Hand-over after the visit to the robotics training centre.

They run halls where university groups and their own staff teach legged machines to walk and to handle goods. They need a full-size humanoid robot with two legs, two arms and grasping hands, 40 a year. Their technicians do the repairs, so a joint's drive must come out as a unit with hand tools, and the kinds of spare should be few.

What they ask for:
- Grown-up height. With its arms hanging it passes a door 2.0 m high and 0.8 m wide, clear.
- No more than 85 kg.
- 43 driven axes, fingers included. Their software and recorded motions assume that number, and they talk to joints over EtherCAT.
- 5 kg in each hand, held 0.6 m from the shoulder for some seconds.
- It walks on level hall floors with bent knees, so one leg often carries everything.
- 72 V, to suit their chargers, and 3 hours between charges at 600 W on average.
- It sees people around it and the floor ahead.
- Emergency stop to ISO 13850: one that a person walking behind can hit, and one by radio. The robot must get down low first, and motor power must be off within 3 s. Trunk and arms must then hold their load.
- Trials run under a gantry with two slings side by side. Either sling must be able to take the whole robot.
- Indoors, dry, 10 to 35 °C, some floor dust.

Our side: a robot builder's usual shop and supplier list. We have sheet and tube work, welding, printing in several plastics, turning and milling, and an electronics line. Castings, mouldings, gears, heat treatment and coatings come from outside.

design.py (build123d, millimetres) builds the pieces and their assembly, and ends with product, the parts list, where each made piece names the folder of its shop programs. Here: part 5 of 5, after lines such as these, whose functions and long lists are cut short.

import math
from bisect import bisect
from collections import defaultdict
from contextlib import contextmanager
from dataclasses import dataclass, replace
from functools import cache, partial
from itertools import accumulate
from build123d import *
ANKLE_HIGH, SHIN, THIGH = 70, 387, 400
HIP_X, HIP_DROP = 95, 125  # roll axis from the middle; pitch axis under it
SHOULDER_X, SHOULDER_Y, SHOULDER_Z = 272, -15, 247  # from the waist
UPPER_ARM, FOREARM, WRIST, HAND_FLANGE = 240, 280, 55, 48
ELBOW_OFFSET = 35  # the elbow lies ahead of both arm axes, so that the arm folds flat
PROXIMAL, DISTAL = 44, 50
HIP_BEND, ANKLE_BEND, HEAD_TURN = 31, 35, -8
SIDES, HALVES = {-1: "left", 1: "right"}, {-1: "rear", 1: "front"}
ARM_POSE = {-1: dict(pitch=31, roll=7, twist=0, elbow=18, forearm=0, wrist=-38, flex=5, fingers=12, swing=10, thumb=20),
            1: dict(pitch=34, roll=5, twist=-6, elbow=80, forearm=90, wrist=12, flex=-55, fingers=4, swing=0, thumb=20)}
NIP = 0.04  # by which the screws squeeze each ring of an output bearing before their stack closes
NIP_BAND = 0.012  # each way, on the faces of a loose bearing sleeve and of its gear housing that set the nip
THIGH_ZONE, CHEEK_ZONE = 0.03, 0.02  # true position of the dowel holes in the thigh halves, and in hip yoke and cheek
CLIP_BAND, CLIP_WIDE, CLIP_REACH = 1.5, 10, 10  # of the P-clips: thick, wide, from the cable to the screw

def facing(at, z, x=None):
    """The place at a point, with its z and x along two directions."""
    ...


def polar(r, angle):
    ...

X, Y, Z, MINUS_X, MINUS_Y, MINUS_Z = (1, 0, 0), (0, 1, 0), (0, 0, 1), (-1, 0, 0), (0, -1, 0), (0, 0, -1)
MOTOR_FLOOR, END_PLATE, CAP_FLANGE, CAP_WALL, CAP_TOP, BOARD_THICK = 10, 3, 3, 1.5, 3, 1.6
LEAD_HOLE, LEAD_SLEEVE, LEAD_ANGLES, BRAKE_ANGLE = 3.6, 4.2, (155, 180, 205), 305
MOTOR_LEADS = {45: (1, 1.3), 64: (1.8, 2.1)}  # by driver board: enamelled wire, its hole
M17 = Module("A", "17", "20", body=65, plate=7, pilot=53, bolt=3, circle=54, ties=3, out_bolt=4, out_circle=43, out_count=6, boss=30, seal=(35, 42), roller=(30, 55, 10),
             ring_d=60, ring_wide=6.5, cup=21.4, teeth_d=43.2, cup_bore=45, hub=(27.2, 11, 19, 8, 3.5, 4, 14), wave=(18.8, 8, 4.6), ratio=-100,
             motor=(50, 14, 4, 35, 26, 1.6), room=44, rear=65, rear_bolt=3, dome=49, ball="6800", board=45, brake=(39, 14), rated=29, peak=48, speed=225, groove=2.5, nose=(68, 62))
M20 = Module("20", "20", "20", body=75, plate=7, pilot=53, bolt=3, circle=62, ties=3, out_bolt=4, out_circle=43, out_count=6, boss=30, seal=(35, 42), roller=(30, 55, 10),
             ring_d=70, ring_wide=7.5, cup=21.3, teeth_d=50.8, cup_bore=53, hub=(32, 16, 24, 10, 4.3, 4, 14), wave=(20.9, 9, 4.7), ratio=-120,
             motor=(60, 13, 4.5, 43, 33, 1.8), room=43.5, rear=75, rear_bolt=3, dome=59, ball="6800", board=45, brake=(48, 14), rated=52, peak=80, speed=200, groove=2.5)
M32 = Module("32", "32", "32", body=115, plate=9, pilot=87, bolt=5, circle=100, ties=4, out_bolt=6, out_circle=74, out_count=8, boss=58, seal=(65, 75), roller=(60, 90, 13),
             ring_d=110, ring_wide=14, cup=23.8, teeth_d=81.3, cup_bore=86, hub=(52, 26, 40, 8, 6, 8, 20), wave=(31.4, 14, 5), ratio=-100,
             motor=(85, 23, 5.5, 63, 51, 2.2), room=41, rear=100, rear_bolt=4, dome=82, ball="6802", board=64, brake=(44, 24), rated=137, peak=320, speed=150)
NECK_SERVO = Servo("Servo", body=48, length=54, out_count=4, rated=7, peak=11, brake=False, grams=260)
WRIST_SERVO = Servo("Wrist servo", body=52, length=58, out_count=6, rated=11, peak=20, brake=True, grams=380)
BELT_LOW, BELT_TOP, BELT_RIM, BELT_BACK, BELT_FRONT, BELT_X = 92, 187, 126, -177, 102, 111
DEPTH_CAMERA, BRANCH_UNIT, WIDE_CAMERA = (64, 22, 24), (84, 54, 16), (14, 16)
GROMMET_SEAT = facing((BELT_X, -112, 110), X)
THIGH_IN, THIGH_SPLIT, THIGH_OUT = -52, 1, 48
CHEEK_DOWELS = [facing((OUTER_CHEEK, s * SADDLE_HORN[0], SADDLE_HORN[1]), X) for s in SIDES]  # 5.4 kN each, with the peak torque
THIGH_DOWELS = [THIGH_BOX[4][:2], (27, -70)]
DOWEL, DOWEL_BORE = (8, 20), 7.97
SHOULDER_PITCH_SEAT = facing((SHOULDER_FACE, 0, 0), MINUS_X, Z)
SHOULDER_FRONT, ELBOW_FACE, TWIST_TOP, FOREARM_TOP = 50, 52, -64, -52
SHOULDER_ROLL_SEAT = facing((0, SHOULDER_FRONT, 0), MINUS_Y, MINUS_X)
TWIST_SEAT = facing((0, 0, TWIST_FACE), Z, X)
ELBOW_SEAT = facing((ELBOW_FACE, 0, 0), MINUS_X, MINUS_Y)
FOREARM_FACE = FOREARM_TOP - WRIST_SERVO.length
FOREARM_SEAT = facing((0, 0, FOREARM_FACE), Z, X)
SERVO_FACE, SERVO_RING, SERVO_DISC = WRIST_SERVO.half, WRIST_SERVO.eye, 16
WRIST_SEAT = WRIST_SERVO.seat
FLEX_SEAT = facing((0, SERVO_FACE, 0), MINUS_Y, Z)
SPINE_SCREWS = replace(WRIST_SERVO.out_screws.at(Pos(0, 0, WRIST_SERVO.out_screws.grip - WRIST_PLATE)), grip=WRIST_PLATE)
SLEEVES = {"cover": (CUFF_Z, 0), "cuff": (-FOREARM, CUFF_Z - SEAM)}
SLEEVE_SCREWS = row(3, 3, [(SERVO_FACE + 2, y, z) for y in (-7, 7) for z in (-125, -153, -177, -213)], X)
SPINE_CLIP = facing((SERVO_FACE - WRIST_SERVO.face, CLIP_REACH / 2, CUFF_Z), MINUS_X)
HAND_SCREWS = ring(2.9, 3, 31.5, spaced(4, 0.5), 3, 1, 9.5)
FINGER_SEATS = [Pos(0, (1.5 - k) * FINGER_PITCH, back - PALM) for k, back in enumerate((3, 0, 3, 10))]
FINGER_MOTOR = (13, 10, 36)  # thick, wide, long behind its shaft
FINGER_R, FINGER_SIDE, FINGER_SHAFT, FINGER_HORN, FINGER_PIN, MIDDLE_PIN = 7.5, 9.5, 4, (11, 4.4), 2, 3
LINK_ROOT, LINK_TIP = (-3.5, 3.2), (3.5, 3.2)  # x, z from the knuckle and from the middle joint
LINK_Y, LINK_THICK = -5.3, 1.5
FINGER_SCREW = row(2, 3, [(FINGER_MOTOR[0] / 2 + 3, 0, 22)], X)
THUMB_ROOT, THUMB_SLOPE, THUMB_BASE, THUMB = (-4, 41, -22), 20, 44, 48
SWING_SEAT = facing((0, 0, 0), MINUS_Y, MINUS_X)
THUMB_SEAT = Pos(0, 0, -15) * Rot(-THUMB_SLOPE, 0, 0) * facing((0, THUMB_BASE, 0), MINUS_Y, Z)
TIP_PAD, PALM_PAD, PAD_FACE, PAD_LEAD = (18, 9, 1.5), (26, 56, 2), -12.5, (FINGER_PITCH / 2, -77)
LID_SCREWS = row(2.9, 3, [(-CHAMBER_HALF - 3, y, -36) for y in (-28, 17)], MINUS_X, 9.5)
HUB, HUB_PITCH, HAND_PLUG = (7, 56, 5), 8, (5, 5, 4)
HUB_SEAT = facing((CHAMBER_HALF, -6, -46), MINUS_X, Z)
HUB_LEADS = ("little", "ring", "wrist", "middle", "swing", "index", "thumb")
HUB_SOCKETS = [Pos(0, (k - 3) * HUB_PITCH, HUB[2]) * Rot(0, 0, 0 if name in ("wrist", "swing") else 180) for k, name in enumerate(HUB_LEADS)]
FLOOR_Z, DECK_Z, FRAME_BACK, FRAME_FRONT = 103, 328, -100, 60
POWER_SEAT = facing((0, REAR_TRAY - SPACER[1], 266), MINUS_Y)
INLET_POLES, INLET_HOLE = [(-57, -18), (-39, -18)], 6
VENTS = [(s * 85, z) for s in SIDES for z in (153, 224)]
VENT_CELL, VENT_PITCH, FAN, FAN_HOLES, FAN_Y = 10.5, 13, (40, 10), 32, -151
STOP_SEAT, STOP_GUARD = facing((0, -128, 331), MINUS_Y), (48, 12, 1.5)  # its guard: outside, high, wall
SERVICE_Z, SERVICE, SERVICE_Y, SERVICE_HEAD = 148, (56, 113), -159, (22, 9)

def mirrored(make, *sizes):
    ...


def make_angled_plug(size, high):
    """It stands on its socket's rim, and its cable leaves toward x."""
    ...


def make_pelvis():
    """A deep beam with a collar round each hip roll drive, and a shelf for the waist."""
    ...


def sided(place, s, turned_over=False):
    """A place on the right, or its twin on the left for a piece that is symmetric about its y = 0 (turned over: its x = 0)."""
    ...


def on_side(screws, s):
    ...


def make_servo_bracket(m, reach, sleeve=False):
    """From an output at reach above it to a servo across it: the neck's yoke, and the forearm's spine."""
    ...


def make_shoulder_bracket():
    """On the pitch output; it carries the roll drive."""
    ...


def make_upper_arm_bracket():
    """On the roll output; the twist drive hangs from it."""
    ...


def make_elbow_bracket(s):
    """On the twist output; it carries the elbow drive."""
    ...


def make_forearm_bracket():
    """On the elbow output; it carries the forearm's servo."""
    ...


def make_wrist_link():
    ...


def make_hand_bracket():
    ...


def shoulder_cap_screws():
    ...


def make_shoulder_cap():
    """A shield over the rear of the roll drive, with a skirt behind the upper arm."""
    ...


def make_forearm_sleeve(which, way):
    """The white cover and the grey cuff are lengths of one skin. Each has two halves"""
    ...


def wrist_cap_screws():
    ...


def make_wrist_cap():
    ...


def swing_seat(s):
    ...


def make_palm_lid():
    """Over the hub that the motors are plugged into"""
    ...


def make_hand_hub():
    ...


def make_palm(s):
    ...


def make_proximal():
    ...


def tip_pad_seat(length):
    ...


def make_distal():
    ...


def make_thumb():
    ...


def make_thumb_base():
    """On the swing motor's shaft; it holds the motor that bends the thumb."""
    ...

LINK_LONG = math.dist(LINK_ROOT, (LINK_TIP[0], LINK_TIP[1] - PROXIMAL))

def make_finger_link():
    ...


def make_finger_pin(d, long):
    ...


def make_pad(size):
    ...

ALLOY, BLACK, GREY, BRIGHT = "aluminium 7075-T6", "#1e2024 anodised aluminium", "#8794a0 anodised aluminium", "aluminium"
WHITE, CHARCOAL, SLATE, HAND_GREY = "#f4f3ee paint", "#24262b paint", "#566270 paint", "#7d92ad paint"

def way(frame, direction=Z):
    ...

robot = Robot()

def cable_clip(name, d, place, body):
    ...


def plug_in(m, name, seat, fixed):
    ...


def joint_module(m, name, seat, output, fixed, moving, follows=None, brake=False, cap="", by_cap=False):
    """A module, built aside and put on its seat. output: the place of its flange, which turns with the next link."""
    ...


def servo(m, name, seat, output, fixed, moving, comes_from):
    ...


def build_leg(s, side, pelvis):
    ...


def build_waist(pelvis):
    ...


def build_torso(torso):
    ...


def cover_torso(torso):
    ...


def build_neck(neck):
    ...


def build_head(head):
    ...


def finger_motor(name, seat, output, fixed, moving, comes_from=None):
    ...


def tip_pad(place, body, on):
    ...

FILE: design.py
def build_hand(s, side, hand):
    body, pose = f"{side} hand", ARM_POSE[s]
    palm = robot.put(robot.printed(f"Palm {side}", partial(make_palm, s), HAND_GREY), hand, body)
    place = hand * sided(facing((PAD_FACE, 0, PALM_PAD[0] / 2 - 91.5), MINUS_X, Z), s)
    robot.put(robot.bought("Palm pad", partial(make_pad, PALM_PAD), "tactile sensor pad 56 x 26", 4, "rubber", "black rubber"), place, body, way(place), glue=palm)
    pin, pivot = (robot.bought(f"Finger pin {d}", partial(make_finger_pin, d, long), f"round head grooved pin {d} x {long}", grams, "steel", "zinc steel")
                  for d, long, grams in ((FINGER_PIN, 8, 0.3), (MIDDLE_PIN, 10, 0.8)))
    for which, seat in zip(("index", "middle", "ring", "little"), FINGER_SEATS):
        name, seat = f"{side} {which} finger", hand * sided(seat, s)
        first = robot.hinge(name, body, name, seat * Rot(0, pose["fingers"], 0), Y, (0, 88), pose["fingers"])
        middle, root = first * Pos(0, 0, -PROXIMAL), seat * facing((LINK_ROOT[0], LINK_Y, LINK_ROOT[1]), MINUS_Y)
        to, lever = (middle.inverse() * root).position, math.hypot(*LINK_TIP)
        far = math.hypot(to.X, to.Z)
        curl = math.atan2(to.X, to.Z) + math.acos((far ** 2 + lever ** 2 - LINK_LONG ** 2) / (2 * far * lever)) - math.atan2(*LINK_TIP)
        second = robot.hinge(f"{name} tip", name, f"{name} tip", middle * Rot(0, math.degrees(curl), 0), Y)
        tip = second * facing((LINK_TIP[0], LINK_Y, LINK_TIP[1]), MINUS_Y)
        link = robot.hinge(f"{name} link", body, f"{name} link", Location(Plane(root.position, tip.position - root.position, way(root))), Z)
        robot.loops.append({"between": [f"{name} link", f"{name} tip"], "at": list(tip.position), "axis": list(way(tip))})
        with robot.group(name, way(seat, MINUS_Z)):
            case, shaft = finger_motor(name, seat, first, body, name)
            robot.put(robot.printed("Proximal phalanx", make_proximal, "#b4bdc9 paint"), first, name, way(seat, Y), glue=shaft)
            distal = robot.put(robot.printed("Distal phalanx", make_distal, "#b4bdc9 paint"), second, f"{name} tip", way(root))
            tip_pad(second * tip_pad_seat(DISTAL), f"{name} tip", distal)
            robot.put(pivot, second * facing((0, 5.8, 0), Y), f"{name} tip", way(seat, Y), press=distal)
            robot.put(robot.made("Finger link", make_finger_link, "stainless steel", "stainless steel 304"), link, f"{name} link", way(root))
            robot.put(pin, root * Pos(0, 0, LINK_THICK + 0.1), body, way(root), press=case)
            robot.put(pin, tip * Pos(0, 0, LINK_THICK + 0.1), f"{name} tip", way(root), press=distal)
        robot.screw(FINGER_SCREW, seat, body)
        wire_finger(body, seat, [name, f"{name} tip"], DISTAL)
    name, base_body = f"{side} thumb", f"{side} thumb base"
    seat = hand * swing_seat(s)
    base = robot.hinge(f"{name} swing", body, base_body, hand * Pos(s * THUMB_ROOT[0], *THUMB_ROOT[1:]) * Rot(0, 0, s * pose["swing"]), (0, 0, s), (0, 90), pose["swing"])
    thumb = robot.hinge(name, base_body, name, base * THUMB_SEAT * Rot(0, pose["thumb"], 0), Y, (0, 70), pose["thumb"])
    with robot.group(name, way(hand, Y)):
        holder = robot.put(robot.printed("Thumb base", make_thumb_base, HAND_GREY), base, base_body)
        _, shaft = finger_motor(name, base * THUMB_SEAT, thumb, base_body, name, way(base * THUMB_SEAT, MINUS_Z))
        robot.screw(FINGER_SCREW, base * THUMB_SEAT, base_body)
        tip_pad(thumb * tip_pad_seat(THUMB), name, robot.put(robot.printed("Thumb", make_thumb, HAND_GREY), thumb, name, way(thumb, Y), glue=shaft))
        _, shaft = finger_motor(f"{name} swing", seat, base * SWING_SEAT, body, base_body, way(hand))
        robot.joins.append([holder, shaft, "glue"])
    robot.screw(FINGER_SCREW, seat, body)
    wire_finger(base_body, base * THUMB_SEAT, [name], THUMB)
    inward = way(hand, (-s, 0, 0))
    hub = robot.put(robot.bought("Hand hub", make_hand_hub, "servo bus hub with 7 keyed sockets of 3 poles, 3 A", 3, "PA6 and brass", "white plastic"), hand * sided(HUB_SEAT, s), body, inward, glue=palm)
    kind = robot.bought("Hand plug", partial(make_angled_plug, HAND_PLUG, 3), "keyed angled cable plug with friction lock, 3 poles, 3 A", 0.2, "PA6 and brass", "white plastic")
    places = [hand * sided(HUB_SEAT * socket, s) for socket in HUB_SOCKETS]
    robot.step(plugs := [robot.copy(kind, place, body) for place in places], inward)
    robot.joins += [[one, hub, "press"] for one in plugs]
    robot.sockets.update({f"{body} {lead}": (body, place * Pos(HAND_PLUG[0] / 2, 0, 1.5), 0) for lead, place in zip(HUB_LEADS, places)})
    robot.put(robot.printed(f"Palm lid {side}", make_palm_lid if s > 0 else partial(mirrored, make_palm_lid), HAND_GREY), hand, body, inward)
    robot.screw(on_side(LID_SCREWS, s), hand, body)
    robot.tools.append({"on": palm, "at": list((hand * Pos(-s * 25, 0, -70)).position), "payload_kg": 5})


def build_arm(s, side):
    pose, outward = ARM_POSE[s], (s, 0, 0)
    shoulder_body, upper_body, elbow_body, lower_body, fore_body, wrist_body, hand_body = (f"{side} {n}" for n in ("shoulder", "upper arm", "elbow link", "forearm root", "forearm", "wrist link", "hand"))

    def handed(name, make, *look):
        return robot.made(f"{name} {side}", make if s > 0 else partial(mirrored, make), *look)
    shoulder = robot.frames[shoulder_body]
    upper = robot.hinge(f"{side} shoulder roll", shoulder_body, upper_body, shoulder * Rot(0, -s * pose["roll"], 0), (0, -s, 0), (-15, 195), pose["roll"])
    twisted = robot.hinge(f"{side} arm twist", upper_body, elbow_body, upper * Rot(0, 0, s * pose["twist"]), (0, 0, s), (-170, 170), pose["twist"])
    elbow = robot.frames[elbow_body] = twisted * Pos(0, ELBOW_OFFSET, -UPPER_ARM)
    lower = robot.hinge(f"{side} elbow", elbow_body, lower_body, elbow * Rot(pose["elbow"], 0, 0), X, (0, 170), pose["elbow"])
    root = lower * Pos(0, -ELBOW_OFFSET, 0)
    fore = robot.hinge(f"{side} forearm twist", lower_body, fore_body, root * Rot(0, 0, s * pose["forearm"]), (0, 0, s), (-170, 170), pose["forearm"])
    end = fore * Pos(0, 0, -FOREARM)
    wrist = robot.hinge(f"{side} wrist swing", fore_body, wrist_body, end * Rot(pose["wrist"], 0, 0), X, (-105, 105), pose["wrist"])
    knuckle = wrist * Pos(0, 0, -WRIST)
    flexed = robot.hinge(f"{side} wrist flex", wrist_body, hand_body, knuckle * Rot(0, s * pose["flex"], 0), (0, s, 0), (-60, 60), pose["flex"])

    robot.put(robot.made("Shoulder bracket", make_shoulder_bracket), shoulder * Rot(0, 90 - 90 * s, 0), shoulder_body, outward)
    robot.screw(M20.out_screws, shoulder * sided(SHOULDER_PITCH_SEAT, s), shoulder_body)
    seat = sided(SHOULDER_ROLL_SEAT, s)
    joint_module(M20, f"{side} shoulder roll", shoulder * seat, upper * SHOULDER_ROLL_SEAT, shoulder_body, upper_body, brake=True)
    robot.screw(M20.front_screws, shoulder * seat, shoulder_body)
    robot.put(handed("Shoulder cap", make_shoulder_cap, WHITE, "PA12"), shoulder, shoulder_body, way(shoulder, MINUS_Y))
    robot.screw(on_side(shoulder_cap_screws(), s), shoulder, shoulder_body)
    with robot.group(upper_body, way(upper, Y)):
        seat = upper * TWIST_SEAT * Rot(0, 0, -90)
        robot.put(robot.made("Upper arm bracket", make_upper_arm_bracket), upper, upper_body)
        joint_module(M17, f"{side} arm twist", seat, twisted * sided(TWIST_SEAT, s), upper_body, elbow_body, brake=True, by_cap=True)
        robot.screw(M17.rear_screws, seat, upper_body)
        plug_in(M17, f"{side} arm twist", seat, upper_body)
    robot.screw(M20.out_screws, upper * sided(SHOULDER_ROLL_SEAT, s), upper_body)
    robot.put(robot.made(f"Elbow bracket {side}", partial(make_elbow_bracket, s)), elbow, elbow_body, way(elbow, MINUS_Z))
    robot.screw(M17.out_screws, twisted * TWIST_SEAT, elbow_body)
    seat = sided(ELBOW_SEAT, s)
    joint_module(M17, f"{side} elbow", elbow * seat, lower * seat, elbow_body, lower_body, brake=True)
    robot.screw(M17.front_screws, elbow * seat, elbow_body)
    with robot.group(lower_body, way(lower, outward)):
        robot.put(handed("Forearm bracket", make_forearm_bracket), lower, lower_body)
        servo(WRIST_SERVO, f"{side} forearm twist", root * FOREARM_SEAT, fore * FOREARM_SEAT, lower_body, fore_body, way(root, MINUS_Z))
        robot.screw(WRIST_SERVO.rear_screws, root * FOREARM_SEAT, lower_body)
        robot.put(robot.made("Forearm spine", partial(make_servo_bracket, WRIST_SERVO, FOREARM + FOREARM_FACE, True)), end * sided(Pos(), s), fore_body, way(fore, MINUS_Z))
        robot.screw(SPINE_SCREWS, fore * FOREARM_SEAT, fore_body)
        cable_clip(fore_body, 3, fore * sided(Pos(), s) * SPINE_CLIP, fore_body)
        seat = sided(WRIST_SEAT, s)
        servo(WRIST_SERVO, f"{side} wrist swing", end * seat, wrist * seat, fore_body, wrist_body, way(end * seat))
        robot.screw(WRIST_SERVO.front_screws, end * seat, fore_body)
        robot.put(handed("Wrist link", make_wrist_link), wrist, wrist_body, way(wrist, outward))
        robot.screw(WRIST_SERVO.out_screws, wrist * seat, wrist_body)
        servo(WRIST_SERVO, f"{side} wrist flex", knuckle * FLEX_SEAT, flexed * FLEX_SEAT, wrist_body, hand_body, way(knuckle, MINUS_Y))
        robot.screw(WRIST_SERVO.front_screws, knuckle * FLEX_SEAT, wrist_body)
        robot.put(handed("Wrist cap", make_wrist_cap, WHITE, "PA12"), knuckle, wrist_body, way(knuckle, MINUS_Y))
        robot.screw(on_side(wrist_cap_screws(), s), knuckle, wrist_body)
        with robot.group(hand_body, way(flexed, Y)):
            hand = robot.frames[hand_body] = flexed * Pos(0, 0, -HAND_FLANGE)
            build_hand(s, side, hand)
            robot.put(robot.made("Hand bracket", make_hand_bracket), flexed, hand_body, way(hand))
            robot.screw(HAND_SCREWS, hand, hand_body)
        robot.screw(WRIST_SERVO.out_screws, flexed * FLEX_SEAT, hand_body)
    robot.screw(M17.out_screws, lower * sided(ELBOW_SEAT, s), lower_body)
    for which, finish in zip(SLEEVES, (WHITE, SLATE)):
        for k, half in HALVES.items():  # the left arm has them the other way round
            robot.put(robot.printed(f"Forearm {which} {half}", partial(make_forearm_sleeve, which, k), finish), fore * sided(Pos(), s), fore_body, way(fore, (0, s * k, 0)))
    robot.screw(SLEEVE_SCREWS, fore * sided(Pos(), s), fore_body)


def build_robot():
    high = ANKLE_HIGH + polar(SHIN, ANKLE_BEND)[0] + polar(THIGH, HIP_BEND)[0] + HIP_DROP
    pelvis = Pos(0, 0, high)
    robot.put(robot.made("Pelvis", make_pelvis, GREY), pelvis, "pelvis")
    torso = build_waist(pelvis)
    for s, side in SIDES.items():
        build_leg(s, side, pelvis)
    build_head(build_neck(build_torso(torso)))
    cover_torso(torso)
    for s, side in SIDES.items():
        build_arm(s, side)
    lay_cables()


def cable(d, first, *points, finish="black rubber"):
    """first and the last of points are terminals (body, place, the way out of it); the others are (body, place), with or without the cable's way."""
    points = [first, *points]
    chords = [b[1] - a[1] for a, b in zip(points, points[1:])]
    ways = [first[2], *[p[2] if len(p) > 2 else a / a.length ** 2 + b / b.length ** 2 for p, a, b in zip(points[1:], chords, chords[1:])], -points[-1][2]]
    robot.cables.append({"d": d, "finish": finish, "through": [[p[0], list(p[1]), list(w.normalized())] for p, w in zip(points, ways)]})


def on(body, *points, s=1, frame=None):
    """Points in a body's own frame; s = -1 mirrors those of the right side."""
    return [(body, ((frame or robot.frames[body]) * Pos(s * x, y, z)).position) for x, y, z in points]


def terminal(body, point, out, s=1, frame=None):
    return *on(body, point, s=s, frame=frame)[0], way(frame or robot.frames[body], (s * out[0], *out[1:]))


def plug(name, k=0):
    """Where a cable leaves its plug; a drive's plug has two clamps, k = -1 and 1."""
    body, outlet, apart = robot.sockets[name]
    return terminal(body, (0, k * apart, 0), X, frame=outlet)


def clipped(name):
    """The two ends of a clip, from the top down."""
    body, place = robot.clips[name]
    down = -1 if way(place, Y).dot(way(robot.frames[body])) > 0 else 1
    return [terminal(body, (0, k * down * CLIP_WIDE / 2, 0), (0, down, 0), frame=place) for k in SIDES]


def port(name, out, along=0, high=7):
    """A plug on the side or the top of a bought box."""
    body, seat, (long, wide, top) = robot.units[name]
    return terminal(body, (out[0] * long / 2 or along, out[1] * wide / 2 or along * abs(out[0]), top if out[2] else high), out, frame=seat)


def wire_module(m, seat, body, brake):
    """Each lead of motor and brake comes up through its own sleeve in the end plate, straight into its hole in the board."""
    outside, stack, turns, gap, _, _ = m.motor
    hole = m.board_circle / 2
    beside = outside / 2 - 3.7 if brake and m.groove else 0  # where they run along a wide brake

    def lead(d, angle, start, out, finish):
        end = partial(terminal, body, frame=seat * Rot(0, 0, angle))
        entry = [end((hole, 0, m.z_end + 3), Z)]
        if beside:
            z, up, across = m.z_end + m.groove / 2, 3.5, (hole - beside) / 2
            entry = [end((beside, 0, z - up), Z), end((beside + across, 0, z), (2 * across * up, 0, up ** 2 - across ** 2)), end((hole, 0, z + up), Z)]
        cable(d, end(start, out), *entry, end((hole, 0, m.z_board), MINUS_Z), finish=finish)
    for angle in LEAD_ANGLES:
        start = beside or max(hole, gap / 2 + 1.6)
        lead(MOTOR_LEADS[m.board][0], angle, (start, 0, m.z_stack + stack + turns - 1), Z if beside else (hole - start, 0, 2), "copper")
    if brake:
        start = ((m.brake[0] / 2 - 0.2, 3, m.z_end - 9), (1, 0, 1)) if beside else ((m.brake[0] / 2, 0, m.z_end - 5), (1, 0, 0.1))
        lead(0.8, BRAKE_ANGLE, *start, "red plastic")


def wire_finger(fixed, seat, bodies, length):
    """The tactile pad's two leads run along the finger's side, over its axes, to the motor."""
    side = FINGER_SIDE + 0.4
    for x in (-0.3, 0.3):
        run, pad_end = [p for body in bodies for p in on(body, (x, side, 3), (x, side, -3))], 5 + TIP_PAD[0] - length - 2 * x
        cable(0.5, terminal(fixed, (x, FINGER_MOTOR[1] / 2, FINGER_R + 1), Y, frame=seat), *on(fixed, (x, side - 1.6, FINGER_R + 1), (x, side, FINGER_R - 1.2), frame=seat), *run,
              *on(bodies[-1], (-4, side + 0.2, pad_end + 1), (-6.8, side - 1.3, pad_end - 2)), terminal(bodies[-1], (-6, FINGER_SIDE - 2.8, pad_end - 4), (-1, 2, 2)), finish="grey plastic")


def wire_leg(s, side):
    at = partial(on, s=s)
    yaw, thigh, shin = (f"{side} {n}" for n in ("hip yaw link", "thigh", "shin"))
    cable(5, port("pelvis Bus branch unit", (s, 0, 0), -18), *at("pelvis", (62, -136, 107), (86, -154, 103), (90, -170, 80)), plug(f"{side} hip roll", s))
    cable(5, plug(f"{side} hip roll", -s), *at("pelvis", (105, -168, 66), (108, -111, 72), (104, -66, 73)), plug(f"{side} hip yaw", s))
    cable(10, port("pelvis Bus branch unit", (s, 0, 0), 0, 8), *[terminal("pelvis", (0, 0, z), Z, frame=robot.frames["pelvis"] * sided(GROMMET_SEAT, s)) for z in (-8, 3)],
          *at("pelvis", (159, -113, 83), (179, -124, -20)), *at(yaw, (112, -133, 34), (92, -98, -8)), plug(f"{side} hip pitch", s))
    cable(7, plug(f"{side} hip pitch", -s), *at(yaw, (63, -93, -21)), *at(thigh, (88, -103, -41), (118, -32, -76)), plug(f"{side} knee", s))
    cable(4, plug(f"{side} knee", -s), *at(thigh, (100, 0, -118), (73, -52, -145), (56, -49, -238)), *clipped(thigh), *at(thigh, (40, -4, -334), (20, 20, -378)),
          *at(shin, (19, 23, 4), (18, 27, -44), (6, 4, -59), (1, -27, -59), (3, -56, -62)), plug(f"{side} ankle pitch", -s))
    cable(4, plug(f"{side} ankle pitch", s), *at(shin, (-13, -69, -70), (-31, -67, -70), (-43, -67, -97), (-20, -69, -131)), plug(f"{side} ankle roll", s))


def wire_hand(s, wrist, hand, base):
    """A lead of three cores goes from the wrist to the hub, and one from each motor."""
    at, wire = partial(on, hand, s=s), partial(cable, 1.4, finish="grey plastic")
    index, middle, third, little = (terminal(hand, tuple((seat * Pos(0, 0, FINGER_MOTOR[2])).position), Z, s) for seat in FINGER_SEATS)
    wire(terminal(wrist, (0, -20, -WRIST - WRIST_SERVO.body / 2), MINUS_Z, s), *on(wrist, (4, -17, -89), (10, -4, -89), s=s),  # a loop under the servo lets the wrist flex
         *at((-4, 5, 10), (-4, -1, -2), (1, -4, -15), (1, -5, -32), (2, -12, -38)), plug(f"{hand} wrist"))
    wire(terminal(hand, (0, 0, FINGER_MOTOR[2]), Z, frame=robot.frames[hand] * swing_seat(s)), *at((-2, -2, -27)), plug(f"{hand} swing"))
    wire(little, plug(f"{hand} little"))
    wire(third, *at((1, -13, -60)), plug(f"{hand} ring"))
    wire(middle, *at((0, 8, -60), (2, -2, -55)), plug(f"{hand} middle"))
    wire(index, *at((0, 27, -60), (2, 15, -57)), plug(f"{hand} index"))
    wire(plug(f"{hand} thumb"), *at((3, 21, -56), (-2, 39, -55)), *on(base, (-1, -2, -26), (-1, 0, -20)), terminal(base, (0, 0, FINGER_MOTOR[2]), Z, frame=robot.frames[base] * THUMB_SEAT))


def wire_arm(s, side):
    at, end = partial(on, s=s), partial(terminal, s=s)
    shoulder, upper, elbow, root, fore, wrist, hand = (f"{side} {n}" for n in ("shoulder", "upper arm", "elbow link", "forearm root", "forearm", "wrist link", "hand"))
    cable(5, plug(f"{side} shoulder pitch", -s), *at("torso", (109, -44, 301), (110, -67, 288)), *clipped(f"{side} side"),
          *at("torso", (118, -37, 163), (149, -16, 168), (173, -16, 181), (202, 19, 189), (204, 48, 236), (206, 33, 289)), *at(shoulder, (-62, 5, 62), (-64, -48, 38), (-48, -66, 8)), plug(f"{side} shoulder roll", -s))
    cable(4, plug(f"{side} shoulder roll", s), *at(shoulder, (-48, -67, -8), (-62, -63, -36)),  # its loop winds round the shoulder cap as the arm rises
          *at(upper, (-63, -65, -103), (-40, -66, -130), (-16, -64, -106), (-10, -60, -72), (-7, -46, -57)), plug(f"{side} arm twist", -s))
    cable(4, plug(f"{side} arm twist", s), *at(upper, (6, -44, -56), (16, -52, -80), (42, -35, -109), (37, -35, -160)), *at(elbow, (-5, -78, 47), (-48, -58, 17)), plug(f"{side} elbow", s))
    cable(4, plug(f"{side} elbow", -s), *at(elbow, (-66, -52, -15)), *at(root, (-56, -92, 0), (-19, -85, 10), (-8, -52, -10)), end(root, (-6, -40, FOREARM_TOP), Z))
    cable(3, end(root, (-WRIST_SERVO.body / 2, -ELBOW_OFFSET, -58), MINUS_X), *at(root, (-40, -31, -47), (-25, -26, -27), (-2, -32, -45), (-1, -34, -50), (0, -34, -88)),
          *at(fore, (0, 0, -110), (11, 1, -127)), *clipped(fore), *at(fore, (2, 5, -229), (-42, 1, -244), (-38, -1, -268)), end(fore, (-SERVO_FACE, 0, 9 - FOREARM), MINUS_X))
    cable(3, end(fore, (-SERVO_FACE, 0, -7 - FOREARM), MINUS_X), *at(wrist, (-53, -4, -18), (-47, -10, -48)), end(wrist, (-WRIST_SERVO.body / 2, -12, -WRIST), MINUS_X))
    wire_hand(s, wrist, hand, f"{side} thumb base")
    for y in (PAD_LEAD[0] - 0.5, PAD_LEAD[0] + 0.5):
        cable(0.5, end(hand, (PAD_FACE, y, PAD_LEAD[1]), X), end(hand, (-FINGER_MOTOR[0] / 2, y, PAD_LEAD[1]), MINUS_X), finish="grey plastic")

def wire_supply():
    at, end = partial(on, "torso"), partial(terminal, "torso")
    pack, relay = partial(port, "torso Battery socket"), partial(port, "torso Safety relay")
    plus, minus = (terminal("torso", (*p, BOARD_THICK), Z, frame=robot.frames["torso"] * POWER_SEAT) for p in INLET_POLES)
    cable(7, pack(MINUS_Y, -16), *at((-22, -114, 150)), port("torso Main fuse", X, 4, 17), finish="red rubber")
    cable(7, port("torso Main fuse", MINUS_X, 0, 14), *at((-112, -118, 142), (-119, -119, 163), (-112, -119, 178)), port("torso Contactor", MINUS_X, 0, 16), finish="red rubber")
    bend = [(-57, y - 111, z + 226) for y, z in (polar(22, a) for a in (162, 144, 126, 108))]
    cable(7, port("torso Contactor", Y, 13, 30), end((-57, -133, 226), Z), *at(*bend), plus, finish="red rubber")
    cable(7, pack(Z, -31), *at((-32, -135, 198), (-35, -143, 218), (-38, -133, 240)), minus)
    cable(5, end((0, SERVICE_Y + 16, 114), Y), *at((2, -122, 124), (2, -111, 150)), pack(MINUS_Y))
    cable(4, pack(MINUS_Y, 16), *at((24, -115, 154)), port("torso Converter 24 V", MINUS_X, 8, 14))
    cable(2, end((0, SERVICE_Y + 24, 178), Y), pack(Z))
    cable(5, port("torso Converter 24 V", X), *at((130, -113, 153), (121, -124, 225), (98, -122, 274)), plug("24 V"))
    cable(7, plug("converter"), port("torso Converter 48 V", Y, -24, 20))
    cable(8, port("torso Converter 48 V", X), *at((137, -111, 208), (140, -113, 250), (108, -117, 292), (57, -106, 328), (2, -90, 323), (-46, -98, 320), (-69, -87, 317)), port("torso Bus branch unit", MINUS_X, -8, 9))
    cable(5, plug("resistor"), *at((111, -118, 254), (138, -86, 226), (136, -45, 198)), port("torso Brake resistor", Y, 22))
    cable(4, plug("motion"), *at((44, -106, 318), (36, -69, 307), (34, 10, 284), (-49, 42, 293), (-62, 68, 284)), port("torso Motion computer", MINUS_Y, -4, 12))
    cable(4, plug("perception"), *at((64, -110, 317), (77, -79, 312), (70, -40, 295), (68, 45, 290), (68, 70, 280)), port("torso Perception computer", MINUS_Y, 10, 12))
    cable(3, end((0, STOP_SEAT.position.Y + 28 - STOP_GUARD[2], STOP_SEAT.position.Z), Y), *at((-31, -81, 330), (-88, -91, 312), (-108, -76, 272), (-130, -68, 240), (-132, -42, 203)), relay(MINUS_Y, 27))
    cable(3, plug("safety"), *at((4, -121, 315), (-70, -120, 296), (-124, -110, 260), (-138, -70, 216), (-138, -36, 197)), relay(MINUS_Y, 22, 15))
    cable(3, relay(MINUS_Y, -24), *at((-134, -60, 152), (-132, -104, 200), (-100, -114, 224)), port("torso Contactor", Y, -12, 12))
    cable(3, relay(Y), *at((-126, 70, 173)), port("torso Motion computer", MINUS_X, 9, 14))

    def fan(k, out, aside=8):
        x, z = VENTS[k]
        return end((x + aside, FAN_Y + 6, z + out * FAN[0] / 2), (0, 0, out))
    cable(3, plug("right fans"), *at((45, -128, 315), (82, -140, 280)), fan(3, 1))
    cable(3, plug("left fans"), *at((18, -118, 316), (-9, -112, 320), (-52, -128, 309), (-72, -140, 275)), fan(1, 1))
    for k in (0, 2):
        for aside, colour in ((6, "red"), (9, "black")):
            cable(1.4, fan(k + 1, -1, aside), fan(k, 1, aside), finish=f"{colour} plastic")


def wire_waist():
    at, low, branch = partial(on, "torso"), partial(on, "pelvis"), partial(port, "pelvis Bus branch unit")
    cable(5, branch(Z, -8), *low((-7, -96, 145), (-10, -61, 127), (-13, -75, 93), (-8, -99, 72), (-7, -98, 33), (-4, -65, 27)), plug("waist yaw", 1))
    cable(5, plug("waist yaw", -1), *low((4, -65, 26), (7, -97, 34), (9, -98, 67), (7, -77, 95), (13, -74, 140)), *on("waist yoke", (49, -91, -59), (74, -142, -22)), plug("waist roll", -1))
    cable(5, plug("waist roll", 1), *on("waist yoke", (62, -150, 7), (68, -105, 2)), *on("waist cross", (70, -45, -4)), plug("waist pitch", 1))
    cable(8, plug("left trunk"), *at((-19, -124, 198), (-33, -115, 159)), *clipped("left tray"), *at((-49, -98, 75), (-89, -43, 51), (-103, -13, 15), (-100, -43, -35)), *low((-80, -102, 196), (-32, -112, 145)), branch(Z, -24))
    cable(8, plug("right trunk"), *at((21, -128, 198), (36, -113, 160)), *clipped("right tray"), *at((57, -94, 71), (94, -47, 55), (105, -13, 15), (100, -43, -32)), *low((82, -103, 196), (32, -112, 145)), branch(Z, 24))
    cable(4, port("torso Motion computer", Y, -34), *at((-97, 64, 88), (-120, 24, 70), (-114, 20, 30), (-92, 48, 2), (-84, 28, -40)), *low((-76, -20, 172), (-50, -52, 125), (-30, -70, 105)), branch(Y, -26))
    cable(4, port("torso Perception computer", Y, 34), *at((97, 64, 88), (120, 24, 70), (114, 20, 30), (92, 48, 2), (84, 28, -40)), *low((76, -20, 172), (50, -52, 125), (30, -70, 105)), branch(Y, 26))
    for s in SIDES:
        side = partial(low, s=s)
        cable(2, terminal("pelvis", (BELT_X - WIDE_CAMERA[1], -148, 110), MINUS_X, s), *side((70, -152, 116), (42, -154, 106)), branch(MINUS_Y, s * 32))
        cable(2, terminal("pelvis", (44, BELT_FRONT - WIDE_CAMERA[1], 110), MINUS_Y, s), *side((64, 40, 101), (68, -20, 99), (44, -62, 100)), branch(Y, s * 37))
    cable(2.5, terminal("pelvis", (20, BELT_FRONT - 26, 104), MINUS_Y), *low((40, 58, 104), (62, 20, 105), (56, -30, 105), (36, -62, 104)), branch(Y, 32))
    cable(2.5, terminal("pelvis", (0, BELT_BACK + 14, BELT_LOW), Z), branch(MINUS_Y, 0, 10))


def wire_data():
    at, head, branch = partial(on, "torso"), partial(on, "head"), partial(port, "torso Bus branch unit")
    motion, perception = partial(port, "torso Motion computer"), partial(port, "torso Perception computer")
    cable(5, branch(Z, 22), *at((-68, 25, 285), (-96, 53, 307), (-111, 13, 323)), plug("left shoulder pitch", -1))
    cable(5, branch(Y, 36), *at((0, 20, 312), (59, 12, 304), (100, -5, 298)), plug("right shoulder pitch", 1))
    cable(3, motion(MINUS_Y, -22), *at((-80, 68, 280), (-80, 50, 298)), branch(X, -8))
    cable(3, motion(MINUS_Y, 8), *at((-52, 68, 280), (-44, 46, 296), (20, 32, 318), (70, 14, 322)), port("torso Inertial unit", MINUS_Y, 0, 6))
    cable(3, motion(Y, 38), *at((0, 70, 106)), perception(Y, -38))
    cable(3, port("torso Lidar", Y, 22), perception(MINUS_Y, -36))
    cable(3, terminal("torso", (0, SERVICE_Y + 16, 146), Y), *at((-5, -125, 134), (-7, -112, 104), (-10, -70, 94), (-40, 40, 94), (-50, 68, 106)), motion(Y, 8))
    cable(3, branch(Y, 5), terminal("torso", (-NECK_SERVO.body / 2, SHOULDER_Y, DECK_Z - 7), MINUS_X))
    low, high = partial(terminal, "torso"), partial(terminal, "neck")
    cable(3, low((0, SHOULDER_Y - NECK_SERVO.body / 2, 312), MINUS_Y), low((0, -58, 330), Z), low((-16, -60, 346), MINUS_X), low((-36, -40, 346), Y),  # a loop under the collar lets the neck turn
          high((-34, -7, -26), (-1, 2, 4)), high((-39, 0, -6), Z), high((-NECK_SERVO.half, 0, 6), MINUS_X))
    cable(3, perception(MINUS_Y, -4), *at((53, 69, 281), (50, 40, 295), (36, -37, 302), (10, -50, 326), (6, -48, 356)), *head((4, -36, 10), (4, -33, 35), (4, -10, 42), (4, 25, 41)), port("head Display", MINUS_Y, 4))
    cable(2.5, port("head Display", X), *head((50, 50, 48), (62, 44, 90), (66, 48, 135), (58, 54, 154)), port("head Stereo camera", MINUS_X))
    cable(2.5, port("head Stereo camera", MINUS_Y), port("head Microphone pod", MINUS_Y))


def lay_cables():
    wire_supply()
    wire_waist()
    wire_data()
    for s, side in SIDES.items():
        wire_leg(s, side)
        wire_arm(s, side)


def close_holes(points, zone):
    """Dowel holes that are reamed in one set-up, by a point on each one's axis."""
    return {"features": [{"at": list(point), "size": "H7", "position": zone} for point in points]}


def nip_bands(m):
    """The depth of the gear housing's seat and the length of its sleeve, each face by a diameter on it and its z."""
    d = m.roller[1] - 2
    faces = {"Gear housing": [(m.ring_d - 2, m.z_ring), (d, m.z_roller)], "Bearing sleeve": [(m.cup_bore + 2, m.z_ring), (d, m.z_clamp - NIP)]}
    return {f"{name} {m.name}": {"features": [{"at": [across / 2, 0, z], "place": NIP_BAND} for across, z in pair]} for name, pair in faces.items()}


def limb(side, **moves):
    return {f"{side} {joint.replace('_', ' ')}": angle for joint, angle in moves.items()}


def held(steps):
    pose = {joint: 0 for step in steps for joint in step["move"]}
    return [{**step, "move": (pose := pose | step["move"])} for step in steps]


def grasp(side, angle):
    return limb(side, index_finger=angle, middle_finger=angle, ring_finger=angle, little_finger=angle, thumb=angle / 4)


if __name__ == "__main__":
    build_robot()
    assembly = Compound(children=[
        *robot.copies("Pelvis"),  # Pelvis
        *robot.copies("Gear housing 32"),  # Gear housing 32
        *robot.copies("Shaft seal 32"),  # Shaft seal 32
        *robot.copies("Output bearing 32 outer ring"),  # Output bearing 32 outer ring
        *robot.copies("Output bearing 32 inner ring"),  # Output bearing 32 inner ring
        *robot.copies("Output flange 32"),  # Output flange 32
        *robot.copies("Dowel pin 6x12"),  # Dowel pin 6x12
        *robot.copies("Bearing sleeve 32"),  # Bearing sleeve 32
        *robot.copies("Clamp ring 32"),  # Clamp ring 32
        *robot.copies("Flexspline 32"),  # Flexspline 32
        *robot.copies("Screw M8x20"),  # Screw M8x20
        *robot.copies("Circular spline 32"),  # Circular spline 32
        *robot.copies("Motor housing 32"),  # Motor housing 32
        *robot.copies("Bearing 6802 outer ring"),  # Bearing 6802 outer ring
        *robot.copies("Bearing 6802 inner ring"),  # Bearing 6802 inner ring
        *robot.copies("Stator 32"),  # Stator 32
        *robot.copies("Rotor shaft 32"),  # Rotor shaft 32
        *robot.copies("Rotor 32"),  # Rotor 32
        *robot.copies("End plate 32"),  # End plate 32
        *robot.copies("Lead sleeve 10"),  # Lead sleeve 10
        *robot.copies("Gap pad"),  # Gap pad
        *robot.copies("Brake 32"),  # Brake 32
        *robot.copies("Brake disc 32"),  # Brake disc 32
        *robot.copies("Screw M2x6"),  # Screw M2x6
        *robot.copies("Wave generator 32"),  # Wave generator 32
        *robot.copies("Set screw M3x4"),  # Set screw M3x4
        *robot.copies("Rotor encoder ring 13"),  # Rotor encoder ring 13
        *robot.copies("Bush 4"),  # Bush 4
        *robot.copies("Screw M5x65"),  # Screw M5x65
        *robot.copies("Encoder rod 32"),  # Encoder rod 32
        *robot.copies("Output encoder magnet"),  # Output encoder magnet
        *robot.copies("Driver board 64"),  # Driver board 64
        *robot.copies("Drive socket"),  # Drive socket
        *robot.copies("Cap 32"),  # Cap 32
        *robot.copies("Screw M4x12"),  # Screw M4x12
        *robot.copies("Screw M4x16"),  # Screw M4x16
        *robot.copies("Drive plug"),  # Drive plug
        *robot.copies("Screw M2.5x6"),  # Screw M2.5x6
        *robot.copies("Waist housing left"),  # Waist housing left
        *robot.copies("Grommet"),  # Grommet
        *robot.copies("Wide-angle camera"),  # Wide-angle camera
        *robot.copies("Waist housing right"),  # Waist housing right
        *robot.copies("Depth camera"),  # Depth camera
        *robot.copies("Screw M3x8"),  # Screw M3x8
        *robot.copies("Bus branch unit"),  # Bus branch unit
        *robot.copies("Waist hatch"),  # Waist hatch
        *robot.copies("Screw 2.9x9.5"),  # Screw 2.9x9.5
        *robot.copies("Waist yoke"),  # Waist yoke
        *robot.copies("Screw M6x12"),  # Screw M6x12
        *robot.copies("Screw M5x70"),  # Screw M5x70
        *robot.copies("Waist cross"),  # Waist cross
        *robot.copies("Trunnion cap"),  # Trunnion cap
        *robot.copies("Hip roll cap"),  # Hip roll cap
        *robot.copies("Hip bracket"),  # Hip bracket
        *robot.copies("Bearing sleeve 25"),  # Bearing sleeve 25
        *robot.copies("Circular spline 25"),  # Circular spline 25
        *robot.copies("Motor housing 25"),  # Motor housing 25
        *robot.copies("Bearing 6801 outer ring"),  # Bearing 6801 outer ring
        *robot.copies("Bearing 6801 inner ring"),  # Bearing 6801 inner ring
        *robot.copies("Stator 25"),  # Stator 25
        *robot.copies("Rotor shaft 25"),  # Rotor shaft 25
        *robot.copies("Rotor 25"),  # Rotor 25
        *robot.copies("End plate 25"),  # End plate 25
        *robot.copies("Wave generator 25"),  # Wave generator 25
        *robot.copies("Rotor encoder ring 10"),  # Rotor encoder ring 10
        *robot.copies("Screw M4x40"),  # Screw M4x40
        *robot.copies("Gear housing 25"),  # Gear housing 25
        *robot.copies("Output flange 25"),  # Output flange 25
        *robot.copies("Clamp ring 25"),  # Clamp ring 25
        *robot.copies("Flexspline 25"),  # Flexspline 25
        *robot.copies("Screw M6x20"),  # Screw M6x20
        *robot.copies("Screw M4x20"),  # Screw M4x20
        *robot.copies("Encoder rod 25"),  # Encoder rod 25
        *robot.copies("Cap 25"),  # Cap 25
        *robot.copies("Screw M3x12"),  # Screw M3x12
        *robot.copies("Screw M4x25"),  # Screw M4x25
        *robot.copies("Hip yoke"),  # Hip yoke
        *robot.copies("Bearing 6808 outer ring"),  # Bearing 6808 outer ring
        *robot.copies("Bearing 6808 inner ring"),  # Bearing 6808 inner ring
        *robot.copies("Dowel pin 8x16"),  # Dowel pin 8x16
        *robot.copies("Thigh outer left"),  # Thigh outer left
        *robot.copies("Bearing 3004 outer ring"),  # Bearing 3004 outer ring
        *robot.copies("Bearing 3004 inner ring"),  # Bearing 3004 inner ring
        *robot.copies("Gear housing P"),  # Gear housing P
        *robot.copies("Output flange P"),  # Output flange P
        *robot.copies("Output gear P"),  # Output gear P
        *robot.copies("Planet carrier P"),  # Planet carrier P
        *robot.copies("Ring gear P"),  # Ring gear P
        *robot.copies("Sun gear P"),  # Sun gear P
        *robot.copies("Screw M5x50"),  # Screw M5x50
        *robot.copies("Encoder rod P"),  # Encoder rod P
        *robot.copies("Leg plug"),  # Leg plug
        *robot.copies("Screw M5x55"),  # Screw M5x55
        *robot.copies("Shin"),  # Shin
        *robot.copies("Knee axle"),  # Knee axle
        *robot.copies("Needle bearing"),  # Needle bearing
        *robot.copies("Ankle cross"),  # Ankle cross
        *robot.copies("Thrust washer"),  # Thrust washer
        *robot.copies("Dowel pin 10x50"),  # Dowel pin 10x50
        *robot.copies("Foot"),  # Foot
        *robot.copies("Ankle block"),  # Ankle block
        *robot.copies("Screw M5x16"),  # Screw M5x16
        *robot.copies("Sole"),  # Sole
        *robot.copies("Dowel pin 10x28"),  # Dowel pin 10x28
        *robot.copies("Dowel pin 10x40"),  # Dowel pin 10x40
        *robot.copies("Bearing sleeve A"),  # Bearing sleeve A
        *robot.copies("Circular spline 17"),  # Circular spline 17
        *robot.copies("Motor housing 17 short"),  # Motor housing 17 short
        *robot.copies("Bearing 6800 outer ring"),  # Bearing 6800 outer ring
        *robot.copies("Bearing 6800 inner ring"),  # Bearing 6800 inner ring
        *robot.copies("Stator 17"),  # Stator 17
        *robot.copies("Rotor shaft 17 short"),  # Rotor shaft 17 short
        *robot.copies("Rotor 17"),  # Rotor 17
        *robot.copies("End plate 17"),  # End plate 17
        *robot.copies("Wave generator 17"),  # Wave generator 17
        *robot.copies("Rotor encoder ring 8"),  # Rotor encoder ring 8
        *robot.copies("Screw M3x35"),  # Screw M3x35
        *robot.copies("Gear housing A"),  # Gear housing A
        *robot.copies("Shaft seal 20"),  # Shaft seal 20
        *robot.copies("Output bearing 20 outer ring"),  # Output bearing 20 outer ring
        *robot.copies("Output bearing 20 inner ring"),  # Output bearing 20 inner ring
        *robot.copies("Output flange A"),  # Output flange A
        *robot.copies("Dowel pin 4x8"),  # Dowel pin 4x8
        *robot.copies("Diamond pin 4x8"),  # Diamond pin 4x8
        *robot.copies("Clamp ring A"),  # Clamp ring A
        *robot.copies("Flexspline 17"),  # Flexspline 17
        *robot.copies("Screw M4x14"),  # Screw M4x14
        *robot.copies("Screw M3x16"),  # Screw M3x16
        *robot.copies("Encoder rod 17 short"),  # Encoder rod 17 short
        *robot.copies("Driver board 45"),  # Driver board 45
        *robot.copies("Cap 17"),  # Cap 17
        *robot.copies("Screw M3x20"),  # Screw M3x20
        *robot.copies("Ankle crank"),  # Ankle crank
        *robot.copies("Screw M4x10"),  # Screw M4x10
        *robot.copies("Ankle rod upper"),  # Ankle rod upper
        *robot.copies("Rod end"),  # Rod end
        *robot.copies("Rod end ball"),  # Rod end ball
        *robot.copies("Lock nut M6"),  # Lock nut M6
        *robot.copies("Screw M6x30"),  # Screw M6x30
        *robot.copies("Ankle rod lower"),  # Ankle rod lower
        *robot.copies("Shin pin"),  # Shin pin
        *robot.copies("Knee crank"),  # Knee crank
        *robot.copies("Knee link"),  # Knee link
        *robot.copies("Bush 20"),  # Bush 20
        *robot.copies("Crank pin"),  # Crank pin
        *robot.copies("Knee washer"),  # Knee washer
        *robot.copies("Screw M6x10"),  # Screw M6x10
        *robot.copies("Dowel pin 8x20"),  # Dowel pin 8x20
        *robot.copies("Diamond pin 8x20"),  # Diamond pin 8x20
        *robot.copies("Thigh inner left"),  # Thigh inner left
        *robot.copies("Hip trunnion"),  # Hip trunnion
        *robot.copies("Screw M6x50"),  # Screw M6x50
        *robot.copies("Cable clip 4"),  # Cable clip 4
        *robot.copies("Screw M3x6"),  # Screw M3x6
        *robot.copies("Hip cheek"),  # Hip cheek
        *robot.copies("Thigh outer right"),  # Thigh outer right
        *robot.copies("Thigh inner right"),  # Thigh inner right
        *robot.copies("Torso cheek left"),  # Torso cheek left
        *robot.copies("Torso cheek right"),  # Torso cheek right
        *robot.copies("Torso floor"),  # Torso floor
        *robot.copies("Screw M5x10"),  # Screw M5x10
        *robot.copies("Torso side left"),  # Torso side left
        *robot.copies("Gear housing 20"),  # Gear housing 20
        *robot.copies("Output flange 20"),  # Output flange 20
        *robot.copies("Bearing sleeve 20"),  # Bearing sleeve 20
        *robot.copies("Clamp ring 20"),  # Clamp ring 20
        *robot.copies("Flexspline 20"),  # Flexspline 20
        *robot.copies("Circular spline 20"),  # Circular spline 20
        *robot.copies("Motor housing 20"),  # Motor housing 20
        *robot.copies("Stator 20"),  # Stator 20
        *robot.copies("Rotor shaft 20"),  # Rotor shaft 20
        *robot.copies("Rotor 20"),  # Rotor 20
        *robot.copies("End plate 20"),  # End plate 20
        *robot.copies("Lead sleeve 7.5"),  # Lead sleeve 7.5
        *robot.copies("Brake 20"),  # Brake 20
        *robot.copies("Brake disc 20"),  # Brake disc 20
        *robot.copies("Wave generator 20"),  # Wave generator 20
        *robot.copies("Screw M3x50"),  # Screw M3x50
        *robot.copies("Encoder rod 20"),  # Encoder rod 20
        *robot.copies("Cap 20"),  # Cap 20
        *robot.copies("Cable clip 5"),  # Cable clip 5
        *robot.copies("Safety relay"),  # Safety relay
        *robot.copies("Screw M3x14"),  # Screw M3x14
        *robot.copies("Battery rail left"),  # Battery rail left
        *robot.copies("Torso deck"),  # Torso deck
        *robot.copies("Servo case"),  # Servo case
        *robot.copies("Servo output"),  # Servo output
        *robot.copies("Inertial unit"),  # Inertial unit
        *robot.copies("Lifting eye"),  # Lifting eye
        *robot.copies("Torso side right"),  # Torso side right
        *robot.copies("Brake resistor"),  # Brake resistor
        *robot.copies("Battery rail right"),  # Battery rail right
        *robot.copies("Battery"),  # Battery
        *robot.copies("Rear tray"),  # Rear tray
        *robot.copies("Converter 48 V"),  # Converter 48 V
        *robot.copies("Converter 24 V"),  # Converter 24 V
        *robot.copies("Contactor"),  # Contactor
        *robot.copies("Main fuse"),  # Main fuse
        *robot.copies("Battery socket"),  # Battery socket
        *robot.copies("Board spacer"),  # Board spacer
        *robot.copies("Power board"),  # Power board
        *robot.copies("Trunk socket"),  # Trunk socket
        *robot.copies("Trunk plug"),  # Trunk plug
        *robot.copies("Converter socket"),  # Converter socket
        *robot.copies("Converter plug"),  # Converter plug
        *robot.copies("Resistor socket"),  # Resistor socket
        *robot.copies("Resistor plug"),  # Resistor plug
        *robot.copies("Inlet socket"),  # Inlet socket
        *robot.copies("Inlet plug"),  # Inlet plug
        *robot.copies("Outlet socket"),  # Outlet socket
        *robot.copies("Outlet plug"),  # Outlet plug
        *robot.copies("Cable clip 8"),  # Cable clip 8
        *robot.copies("Front tray"),  # Front tray
        *robot.copies("Motion computer"),  # Motion computer
        *robot.copies("Perception computer"),  # Perception computer
        *robot.copies("Lidar"),  # Lidar
        *robot.copies("Neck yoke"),  # Neck yoke
        *robot.copies("Head bracket"),  # Head bracket
        *robot.copies("Head frame"),  # Head frame
        *robot.copies("Display"),  # Display
        *robot.copies("Visor"),  # Visor
        *robot.copies("Sensor carrier"),  # Sensor carrier
        *robot.copies("Stereo camera"),  # Stereo camera
        *robot.copies("Microphone pod"),  # Microphone pod
        *robot.copies("Crown"),  # Crown
        *robot.copies("Flank rear left"),  # Flank rear left
        *robot.copies("Flank front left"),  # Flank front left
        *robot.copies("Flank rear right"),  # Flank rear right
        *robot.copies("Flank front right"),  # Flank front right
        *robot.copies("Collar rear"),  # Collar rear
        *robot.copies("Collar front"),  # Collar front
        *robot.copies("Screw M3x10"),  # Screw M3x10
        *robot.copies("Breastplate"),  # Breastplate
        *robot.copies("Back panel"),  # Back panel
        *robot.copies("Fan"),  # Fan
        *robot.copies("Screw 2.9x16"),  # Screw 2.9x16
        *robot.copies("Stop guard"),  # Stop guard
        *robot.copies("Stop button"),  # Stop button
        *robot.copies("Panel nut"),  # Panel nut
        *robot.copies("Power button"),  # Power button
        *robot.copies("Service socket"),  # Service socket
        *robot.copies("Charging socket"),  # Charging socket
        *robot.copies("Socket cap"),  # Socket cap
        *robot.copies("Shoulder bracket"),  # Shoulder bracket
        *robot.copies("Screw M3x55"),  # Screw M3x55
        *robot.copies("Shoulder cap left"),  # Shoulder cap left
        *robot.copies("Upper arm bracket"),  # Upper arm bracket
        *robot.copies("Motor housing 17"),  # Motor housing 17
        *robot.copies("Rotor shaft 17"),  # Rotor shaft 17
        *robot.copies("Brake 17"),  # Brake 17
        *robot.copies("Brake disc 17"),  # Brake disc 17
        *robot.copies("Encoder rod 17"),  # Encoder rod 17
        *robot.copies("Elbow bracket left"),  # Elbow bracket left
        *robot.copies("Forearm bracket left"),  # Forearm bracket left
        *robot.copies("Wrist servo case"),  # Wrist servo case
        *robot.copies("Wrist servo output"),  # Wrist servo output
        *robot.copies("Forearm spine"),  # Forearm spine
        *robot.copies("Cable clip 3"),  # Cable clip 3
        *robot.copies("Wrist link left"),  # Wrist link left
        *robot.copies("Wrist cap left"),  # Wrist cap left
        *robot.copies("Palm left"),  # Palm left
        *robot.copies("Palm pad"),  # Palm pad
        *robot.copies("Finger pin 2"),  # Finger pin 2
        *robot.copies("Finger pin 3"),  # Finger pin 3
        *robot.copies("Finger motor"),  # Finger motor
        *robot.copies("Finger motor shaft"),  # Finger motor shaft
        *robot.copies("Proximal phalanx"),  # Proximal phalanx
        *robot.copies("Distal phalanx"),  # Distal phalanx
        *robot.copies("Fingertip pad"),  # Fingertip pad
        *robot.copies("Finger link"),  # Finger link
        *robot.copies("Thumb base"),  # Thumb base
        *robot.copies("Thumb"),  # Thumb
        *robot.copies("Hand hub"),  # Hand hub
        *robot.copies("Hand plug"),  # Hand plug
        *robot.copies("Palm lid left"),  # Palm lid left
        *robot.copies("Hand bracket"),  # Hand bracket
        *robot.copies("Forearm cover rear"),  # Forearm cover rear
        *robot.copies("Forearm cover front"),  # Forearm cover front
        *robot.copies("Forearm cuff rear"),  # Forearm cuff rear
        *robot.copies("Forearm cuff front"),  # Forearm cuff front
        *robot.copies("Shoulder cap right"),  # Shoulder cap right
        *robot.copies("Elbow bracket right"),  # Elbow bracket right
        *robot.copies("Forearm bracket right"),  # Forearm bracket right
        *robot.copies("Wrist link right"),  # Wrist link right
        *robot.copies("Wrist cap right"),  # Wrist cap right
        *robot.copies("Palm right"),  # Palm right
        *robot.copies("Palm lid right"),  # Palm lid right
    ])

    product = {
        "name": "Qinglong full-size humanoid robot",
        "yearly": 40,
        "pieces": robot.pieces,
        "bodies": robot.bodies,
        "joins": robot.joins,
        "joints": robot.joints,
        "loops": robot.loops,
        "couples": robot.couples,
        "drives": robot.drives,
        "tools": robot.tools,
        "balances": True,
        "tolerances": {**{f"Thigh {half} {side}": close_holes([(s * (THIGH_SPLIT + k * DOWEL[0] / 2), y, z) for y, z in THIGH_DOWELS], THIGH_ZONE)
                          for s, side in SIDES.items() for k, half in ((-1, "inner"), (1, "outer"))},
                       # Both of the cheek's dowels carry torque, and so are round
                       **{name: close_holes([(place * Pos(0, 0, k * DOWEL[0] / 2)).position for place in CHEEK_DOWELS], CHEEK_ZONE) for k, name in ((-1, "Hip yoke"), (1, "Hip cheek"))},
                       **nip_bands(M20), **nip_bands(M32)},
        # Amperes of a drive at full speed, with rated and with peak torque
        #   at 72 V: hip pitch and knee 11 and 30, hip roll and waist 7 and 17, hip yaw 4 and 10, each ankle drive 3.3 and 5.5; a whole leg 40 and 98
        #   at 48 V: shoulder 5.4 and 8.3, arm twist and elbow 3.4 and 5.6, wrist 2 and 3.7, neck 1.3 and 2; a whole arm 24 and 39
        # Supply rails. Fuses and plugs pass twice their rating for 2 s; the motion computer keeps the sum of all drives under the battery's 150 A
        #   72 V   battery, its socket, 125 A fuse, contactor, power board, in 16 mm2; 8 A on average. Fuses on the board: 60 A for each of two trunks to the waist's branch unit, 40 A for the 48 V converter
        #          that unit's ports: 40 A for each chain of hip pitch, knee and ankle (29 and 71 A), 15 A for each hip roll and yaw (11 and 27 A), 26 A for the waist (21 and 51 A)
        #          the board's chopper switches the brake resistor on at 85 V and off at 83 V (26 A, 2.2 kW); it lives on the bus, and so works with the contactor open
        #   48 V   converter, 48 A, to the branch unit under the deck; its ports are set to 22 A for each arm and 3 A for the neck
        #   24 V   converter on the battery's fused outlet, 15 A; fuses on the power board: 4 A and 8 A computers, 1 A fans, 2 A safety relay and contactor coil
        #   24 V   outlet of each wrist flex servo, 1.2 A, 3 A peak, for the hand
        #   5 V    USB from the perception computer and the waist's branch unit
        #   Charge capped socket to the battery's own charge port, 80 V 10 A, fused with 15 A and dead without the charger's pilot
        # Power button: it works the battery's main switch, so that no lead is live when it is off or the pack is drawn
        # Each module's driver board has the bridge for its motor (three leads), both encoders, and the pulsed switch for its brake (twin lead).
        # The servos hold their own drivers, encoders and brakes. One PTFE cable with two power cores and a bus pair goes from plug to plug, and the last plug terminates the bus
        # (d 3: 0.75 mm2, d 4: 1, d 5: 2, d 7: 4, thicker: 6):
        #   waist's branch unit - waist yaw - waist roll - waist pitch, each with a brake
        #   waist's branch unit - hip roll - hip yaw, and from that unit - hip pitch - knee - upper ankle - lower ankle
        #   deck's branch unit - shoulder pitch - shoulder roll - arm twist - elbow - forearm twist - wrist swing - wrist flex, each with a brake
        #   wrist flex - hub in the palm - each of the six finger servos; each tactile pad has two leads to the nearest finger servo
        #   deck's branch unit - neck yaw - neck pitch
        # Stop button: both its contacts go to the safety relay, which also hears the radio stop and the motion computer's enable. The relay tells that computer at once,
        #   which squats the robot; 2 s later it opens the contactor, which cuts 72 V and 48 V. It closes again only on the radio handset's reset key, and only if the
        #   contactor's mirror contact has dropped. The brakes hold waist and arms; the legs have none, so trials are run under a gantry, on the two lifting eyes
        # Fans: a cable from the power board to each upper one, and on to the lower one
        # Motion computer: cables to both branch units, the inertial unit, the service socket and the perception computer
        # Perception computer: cables to the lidar, to display - stereo camera - microphones, and to the hub for the six waist cameras
        "cables": robot.cables,
        "order": robot.order,
        "show": held([
            {"move": {"neck yaw": -20, **limb("right", shoulder_pitch=35, shoulder_roll=25, arm_twist=-30, elbow=15, wrist_flex=45)}, "seconds": 0.8},
            {"move": {"neck yaw": 20, **limb("right", arm_twist=15, wrist_swing=-30)}, "seconds": 0.5},
            {"move": {"neck yaw": 8, "waist roll": 4, **limb("left", hip_pitch=35, knee=35, hip_roll=5, hip_yaw=8, ankle_roll=5, ankle_pitch=-10, shoulder_pitch=-35),
                      **limb("right", shoulder_pitch=0, shoulder_roll=5, arm_twist=0, elbow=-30, wrist_swing=0)}, "seconds": 0.7},
            {"move": {"waist roll": 0, **limb("left", hip_pitch=0, knee=0, hip_roll=0, hip_yaw=0, ankle_roll=0, ankle_pitch=0)}, "seconds": 0.5},
            {"move": {"waist roll": -4, "left shoulder pitch": 0, **limb("right", hip_pitch=35, knee=35, hip_roll=5, hip_yaw=8, ankle_roll=-5, ankle_pitch=-10, shoulder_pitch=-40)}, "seconds": 0.6},
            {"move": {"waist roll": 0, **limb("right", hip_pitch=0, knee=0, hip_roll=0, hip_yaw=0, ankle_roll=0, ankle_pitch=0)}, "seconds": 0.5},
            {"move": {"waist yaw": 25, "waist pitch": 18, "neck pitch": -18, **limb("left", shoulder_pitch=30, shoulder_roll=8, arm_twist=15, elbow=25, wrist_swing=30, wrist_flex=-15, thumb_swing=70)}, "seconds": 0.9},
            {"move": grasp("left", 48), "seconds": 0.5},
            {"move": {"waist yaw": -20, "waist pitch": 0, "neck pitch": 0, **limb("left", shoulder_pitch=15, elbow=45, forearm_twist=-70),
                      **limb("right", shoulder_pitch=0, elbow=-20, forearm_twist=-150)}, "seconds": 1.1},
        ]),
        "spec": {"grams": 85000, "volts": 72, "watts": 600, "run_hours": 3,
                 "loads": [{"joint": drive["joint"], "newton_metres": drive["peak"]} for drive in robot.drives if "left" not in drive["joint"]]},
    }
